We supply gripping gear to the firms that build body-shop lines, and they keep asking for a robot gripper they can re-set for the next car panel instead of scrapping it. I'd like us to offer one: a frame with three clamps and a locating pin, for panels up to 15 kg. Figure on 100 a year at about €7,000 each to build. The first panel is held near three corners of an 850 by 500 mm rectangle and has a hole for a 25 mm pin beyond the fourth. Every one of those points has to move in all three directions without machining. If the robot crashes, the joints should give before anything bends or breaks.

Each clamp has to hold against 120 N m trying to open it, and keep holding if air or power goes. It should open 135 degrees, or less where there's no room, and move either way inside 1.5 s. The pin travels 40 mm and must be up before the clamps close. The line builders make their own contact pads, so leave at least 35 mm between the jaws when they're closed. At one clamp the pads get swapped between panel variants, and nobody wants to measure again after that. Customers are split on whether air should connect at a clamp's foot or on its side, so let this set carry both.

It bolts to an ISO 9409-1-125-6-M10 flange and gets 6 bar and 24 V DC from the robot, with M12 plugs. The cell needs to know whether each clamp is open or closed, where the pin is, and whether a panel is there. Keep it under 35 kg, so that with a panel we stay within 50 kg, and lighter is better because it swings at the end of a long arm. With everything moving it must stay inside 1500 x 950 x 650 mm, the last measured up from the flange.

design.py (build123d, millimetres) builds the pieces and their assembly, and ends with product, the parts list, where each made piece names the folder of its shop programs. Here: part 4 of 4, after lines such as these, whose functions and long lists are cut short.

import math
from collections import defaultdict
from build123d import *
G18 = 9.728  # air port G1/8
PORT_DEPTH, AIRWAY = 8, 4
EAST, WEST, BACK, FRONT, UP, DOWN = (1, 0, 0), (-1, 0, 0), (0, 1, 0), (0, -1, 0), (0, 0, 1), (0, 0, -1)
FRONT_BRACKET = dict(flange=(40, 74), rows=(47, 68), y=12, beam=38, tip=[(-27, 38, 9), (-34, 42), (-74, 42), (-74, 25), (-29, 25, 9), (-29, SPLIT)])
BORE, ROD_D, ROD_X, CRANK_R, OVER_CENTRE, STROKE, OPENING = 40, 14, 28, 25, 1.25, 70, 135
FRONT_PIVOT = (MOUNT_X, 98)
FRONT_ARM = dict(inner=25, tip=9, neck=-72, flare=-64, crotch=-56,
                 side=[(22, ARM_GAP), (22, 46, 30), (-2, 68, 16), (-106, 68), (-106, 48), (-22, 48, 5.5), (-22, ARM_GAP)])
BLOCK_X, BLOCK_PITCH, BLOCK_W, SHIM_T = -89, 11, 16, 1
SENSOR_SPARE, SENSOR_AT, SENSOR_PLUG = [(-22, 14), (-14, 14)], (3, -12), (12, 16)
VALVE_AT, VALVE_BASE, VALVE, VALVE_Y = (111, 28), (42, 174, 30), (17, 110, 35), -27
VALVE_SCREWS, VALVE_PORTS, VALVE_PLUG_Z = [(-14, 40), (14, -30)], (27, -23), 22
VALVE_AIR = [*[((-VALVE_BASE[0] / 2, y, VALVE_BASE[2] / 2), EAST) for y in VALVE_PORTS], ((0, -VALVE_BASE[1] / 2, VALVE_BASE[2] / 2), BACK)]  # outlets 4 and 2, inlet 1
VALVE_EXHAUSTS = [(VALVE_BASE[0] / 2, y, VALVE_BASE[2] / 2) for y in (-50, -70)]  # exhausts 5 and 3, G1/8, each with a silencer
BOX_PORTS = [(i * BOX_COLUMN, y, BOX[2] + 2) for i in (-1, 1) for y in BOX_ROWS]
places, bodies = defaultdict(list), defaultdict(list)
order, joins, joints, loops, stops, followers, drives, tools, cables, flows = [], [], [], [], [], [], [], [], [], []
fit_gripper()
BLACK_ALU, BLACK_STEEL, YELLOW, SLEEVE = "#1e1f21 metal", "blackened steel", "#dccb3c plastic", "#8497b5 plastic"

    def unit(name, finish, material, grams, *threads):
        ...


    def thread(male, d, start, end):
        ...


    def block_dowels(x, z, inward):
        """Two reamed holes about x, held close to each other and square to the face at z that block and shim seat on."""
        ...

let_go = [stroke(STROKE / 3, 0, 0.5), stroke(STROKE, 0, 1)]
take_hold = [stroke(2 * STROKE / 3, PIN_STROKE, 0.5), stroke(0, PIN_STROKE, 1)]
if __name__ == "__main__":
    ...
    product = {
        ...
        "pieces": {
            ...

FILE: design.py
            "Panel plug": unit("panel plug M12 A, 4 pins, 250 V, 4 A", "nickel", "brass", 9, thread(True, 12, (0, 0, 7), (0, 0, 15))),
            "Cord socket nut": unit("moulded cord socket M12 A, 4 pins, 4 A", "nickel", "brass", 7, thread(False, 12, (0, 0, 0), (0, 0, 8))),
            "Cord socket": unit("moulded cord socket M12 A, 4 pins, 4 A", SLEEVE, "TPU", 6),
            "Cord plug nut": unit("moulded cord plug M12 A, 4 pins, 4 A", "nickel", "brass", 8, thread(True, 12, (0, 0, 0), (0, 0, -7))),
            "Cord plug": unit("moulded cord plug M12 A, 4 pins, 4 A", SLEEVE, "TPU", 6),
            "Port cap": unit("blanking cap M12", "black plastic", "PA6", 2, thread(True, 12, (0, 0, 0), (0, 0, -7))),
            "Distributor": unit("fieldbus distributor, 8 ports M12, 24 V DC, 4 A, IP67", "#9a9a94 metal", "zinc and PBT", 390, *[thread(False, 12, p, (p[0], p[1], p[2] - 9)) for p in BOX_PORTS]),
            "Valve base": unit("solenoid valve 5/2, two coils 24 V DC 1 W, on its sub-base G1/8", "aluminium", "aluminium", 330, *[thread(False, G18, p, Vector(p) + Vector(way) * PORT_DEPTH) for p, way in VALVE_AIR],
                               *[thread(False, G18, p, Vector(p) + Vector(WEST) * PORT_DEPTH) for p in VALVE_EXHAUSTS]),
            "Valve": unit("solenoid valve 5/2, two coils 24 V DC 1 W, on its sub-base G1/8", "black plastic", "PA6", 110, thread(True, 12, (0, VALVE[1] / 2, VALVE_PLUG_Z), (0, VALVE[1] / 2 + 8, VALVE_PLUG_Z))),
            "Valve button": unit("solenoid valve 5/2, two coils 24 V DC 1 W, on its sub-base G1/8", "#d8322c plastic", "POM", 0.1),
            "Silencer": unit("flat silencer G1/8, sintered bronze, hexagon 13, 10 bar", "bronze", "brass and sintered bronze", 6, thread(True, G18, (0, 0, 0), (0, 0, -5.5))),
            "Part sensor": unit("inductive sensor 40 x 26 x 46, range 15 mm, PNP, 10-30 V DC", "#2f6f73 plastic", "PBT", 75, thread(True, 12, (*SENSOR_PLUG, 0), (*SENSOR_PLUG, -8))),
            "Sensor face": unit("inductive sensor 40 x 26 x 46, range 15 mm, PNP, 10-30 V DC", "#d5dde6 plastic", "PBT", 2.5),
            "Front tie": unit("black cable tie 4.8 x 300, weatherproof, drawn round tube and lines", "black plastic", "PA66", 2.0),
            "Rear tie": unit("black cable tie 4.8 x 300, weatherproof, drawn round tube and lines", "black plastic", "PA66", 2.0),
            "Cross tie": unit("black cable tie 4.8 x 250, weatherproof, drawn round tube and lines", "black plastic", "PA66", 1.7),
            "Upright tie": unit("black cable tie 4.8 x 200, weatherproof, drawn round tube and lines", "black plastic", "PA66", 1.3),
            "Loop tie": unit("black cable tie 4.8 x 200, weatherproof, drawn round tube and lines", "black plastic", "PA66", 1.3),
            "Cable marker": unit("clear cable marker sleeve for cables of 4 to 6.5 mm, 16 long", "clear", "PVC", 0.5),
        },
        "bodies": {"frame": ["Adapter plate-1"], **bodies},
        "joins": joins, "joints": joints, "loops": loops, "stops": stops, "followers": followers, "drives": drives, "tools": tools,
        # Air: 6 bar from the robot to the valve's sub-base; outlet 4 closes the clamps and lifts the pin, outlet 2 opens and lowers, each through two levels of tees.
        # The spent air leaves by exhausts 5 and 3 and their silencers.
        # The four drives are listed apart, but share that one valve: the flow controls let the pin rise before the clamps close
        # 24 V DC from the robot to the distributor (4 A), under 0.3 A in all: ports 1 and 2 the cartridges of A1 and A2 (two PNP inputs, 32 mA each),
        # port 3 the part sensor (15 mA), ports 6 and 7 the cartridges of A4 and A3, port 8 the valve's coils 12 and 14 (42 mA each).
        # A cartridge gives pin 4 and the red lamp for a closed clamp or the retracted pin, pin 2 and the yellow lamp for an open clamp or the raised pin.
        # The stop circuit is the cell's: without power the valve keeps its state, and without air the toggles stay locked.
        "cables": cables,
        "order": order,
        "tolerances": {"Contour block": block_dowels(0, 0, 1), "Front arm": block_dowels(BLOCK_X, FRONT_ARM["side"][4][1], 1),
                       "Front bracket": block_dowels(FRONT_PIVOT[0] + BLOCK_X, FRONT_BRACKET["tip"][2][1], -1)},
        "show": [*let_go, *take_hold, *let_go, *take_hold],
        "carries": [{"on": ["Front bracket-1", "Jaw bracket-1", "Jaw bracket-2"], "newtons": 150}],
        "stands": False, "mounted": ["Adapter plate-1"], "part_of": "body shop handling robot",
        "spec": {"grams": 24000,
                 "volts": 24, "mates": [["Adapter plate-1", "PCD 125"]], "flows": flows,
                 "work": [{"drive": f"A{k} piston", "by": "fluid", "out": f"A{k} arm", "travel": OPENING, "rated": 750} for k in (1, 2, 3)],
                 "loads": [*[{"in": barrel, "bar": 6} for barrel in ("Round barrel-1", "Rear barrel-1", "Flat barrel-1")],
                           *[{"joint": f"A{k} arm", "newton_metres": 120} for k in (1, 2)]]},
    }
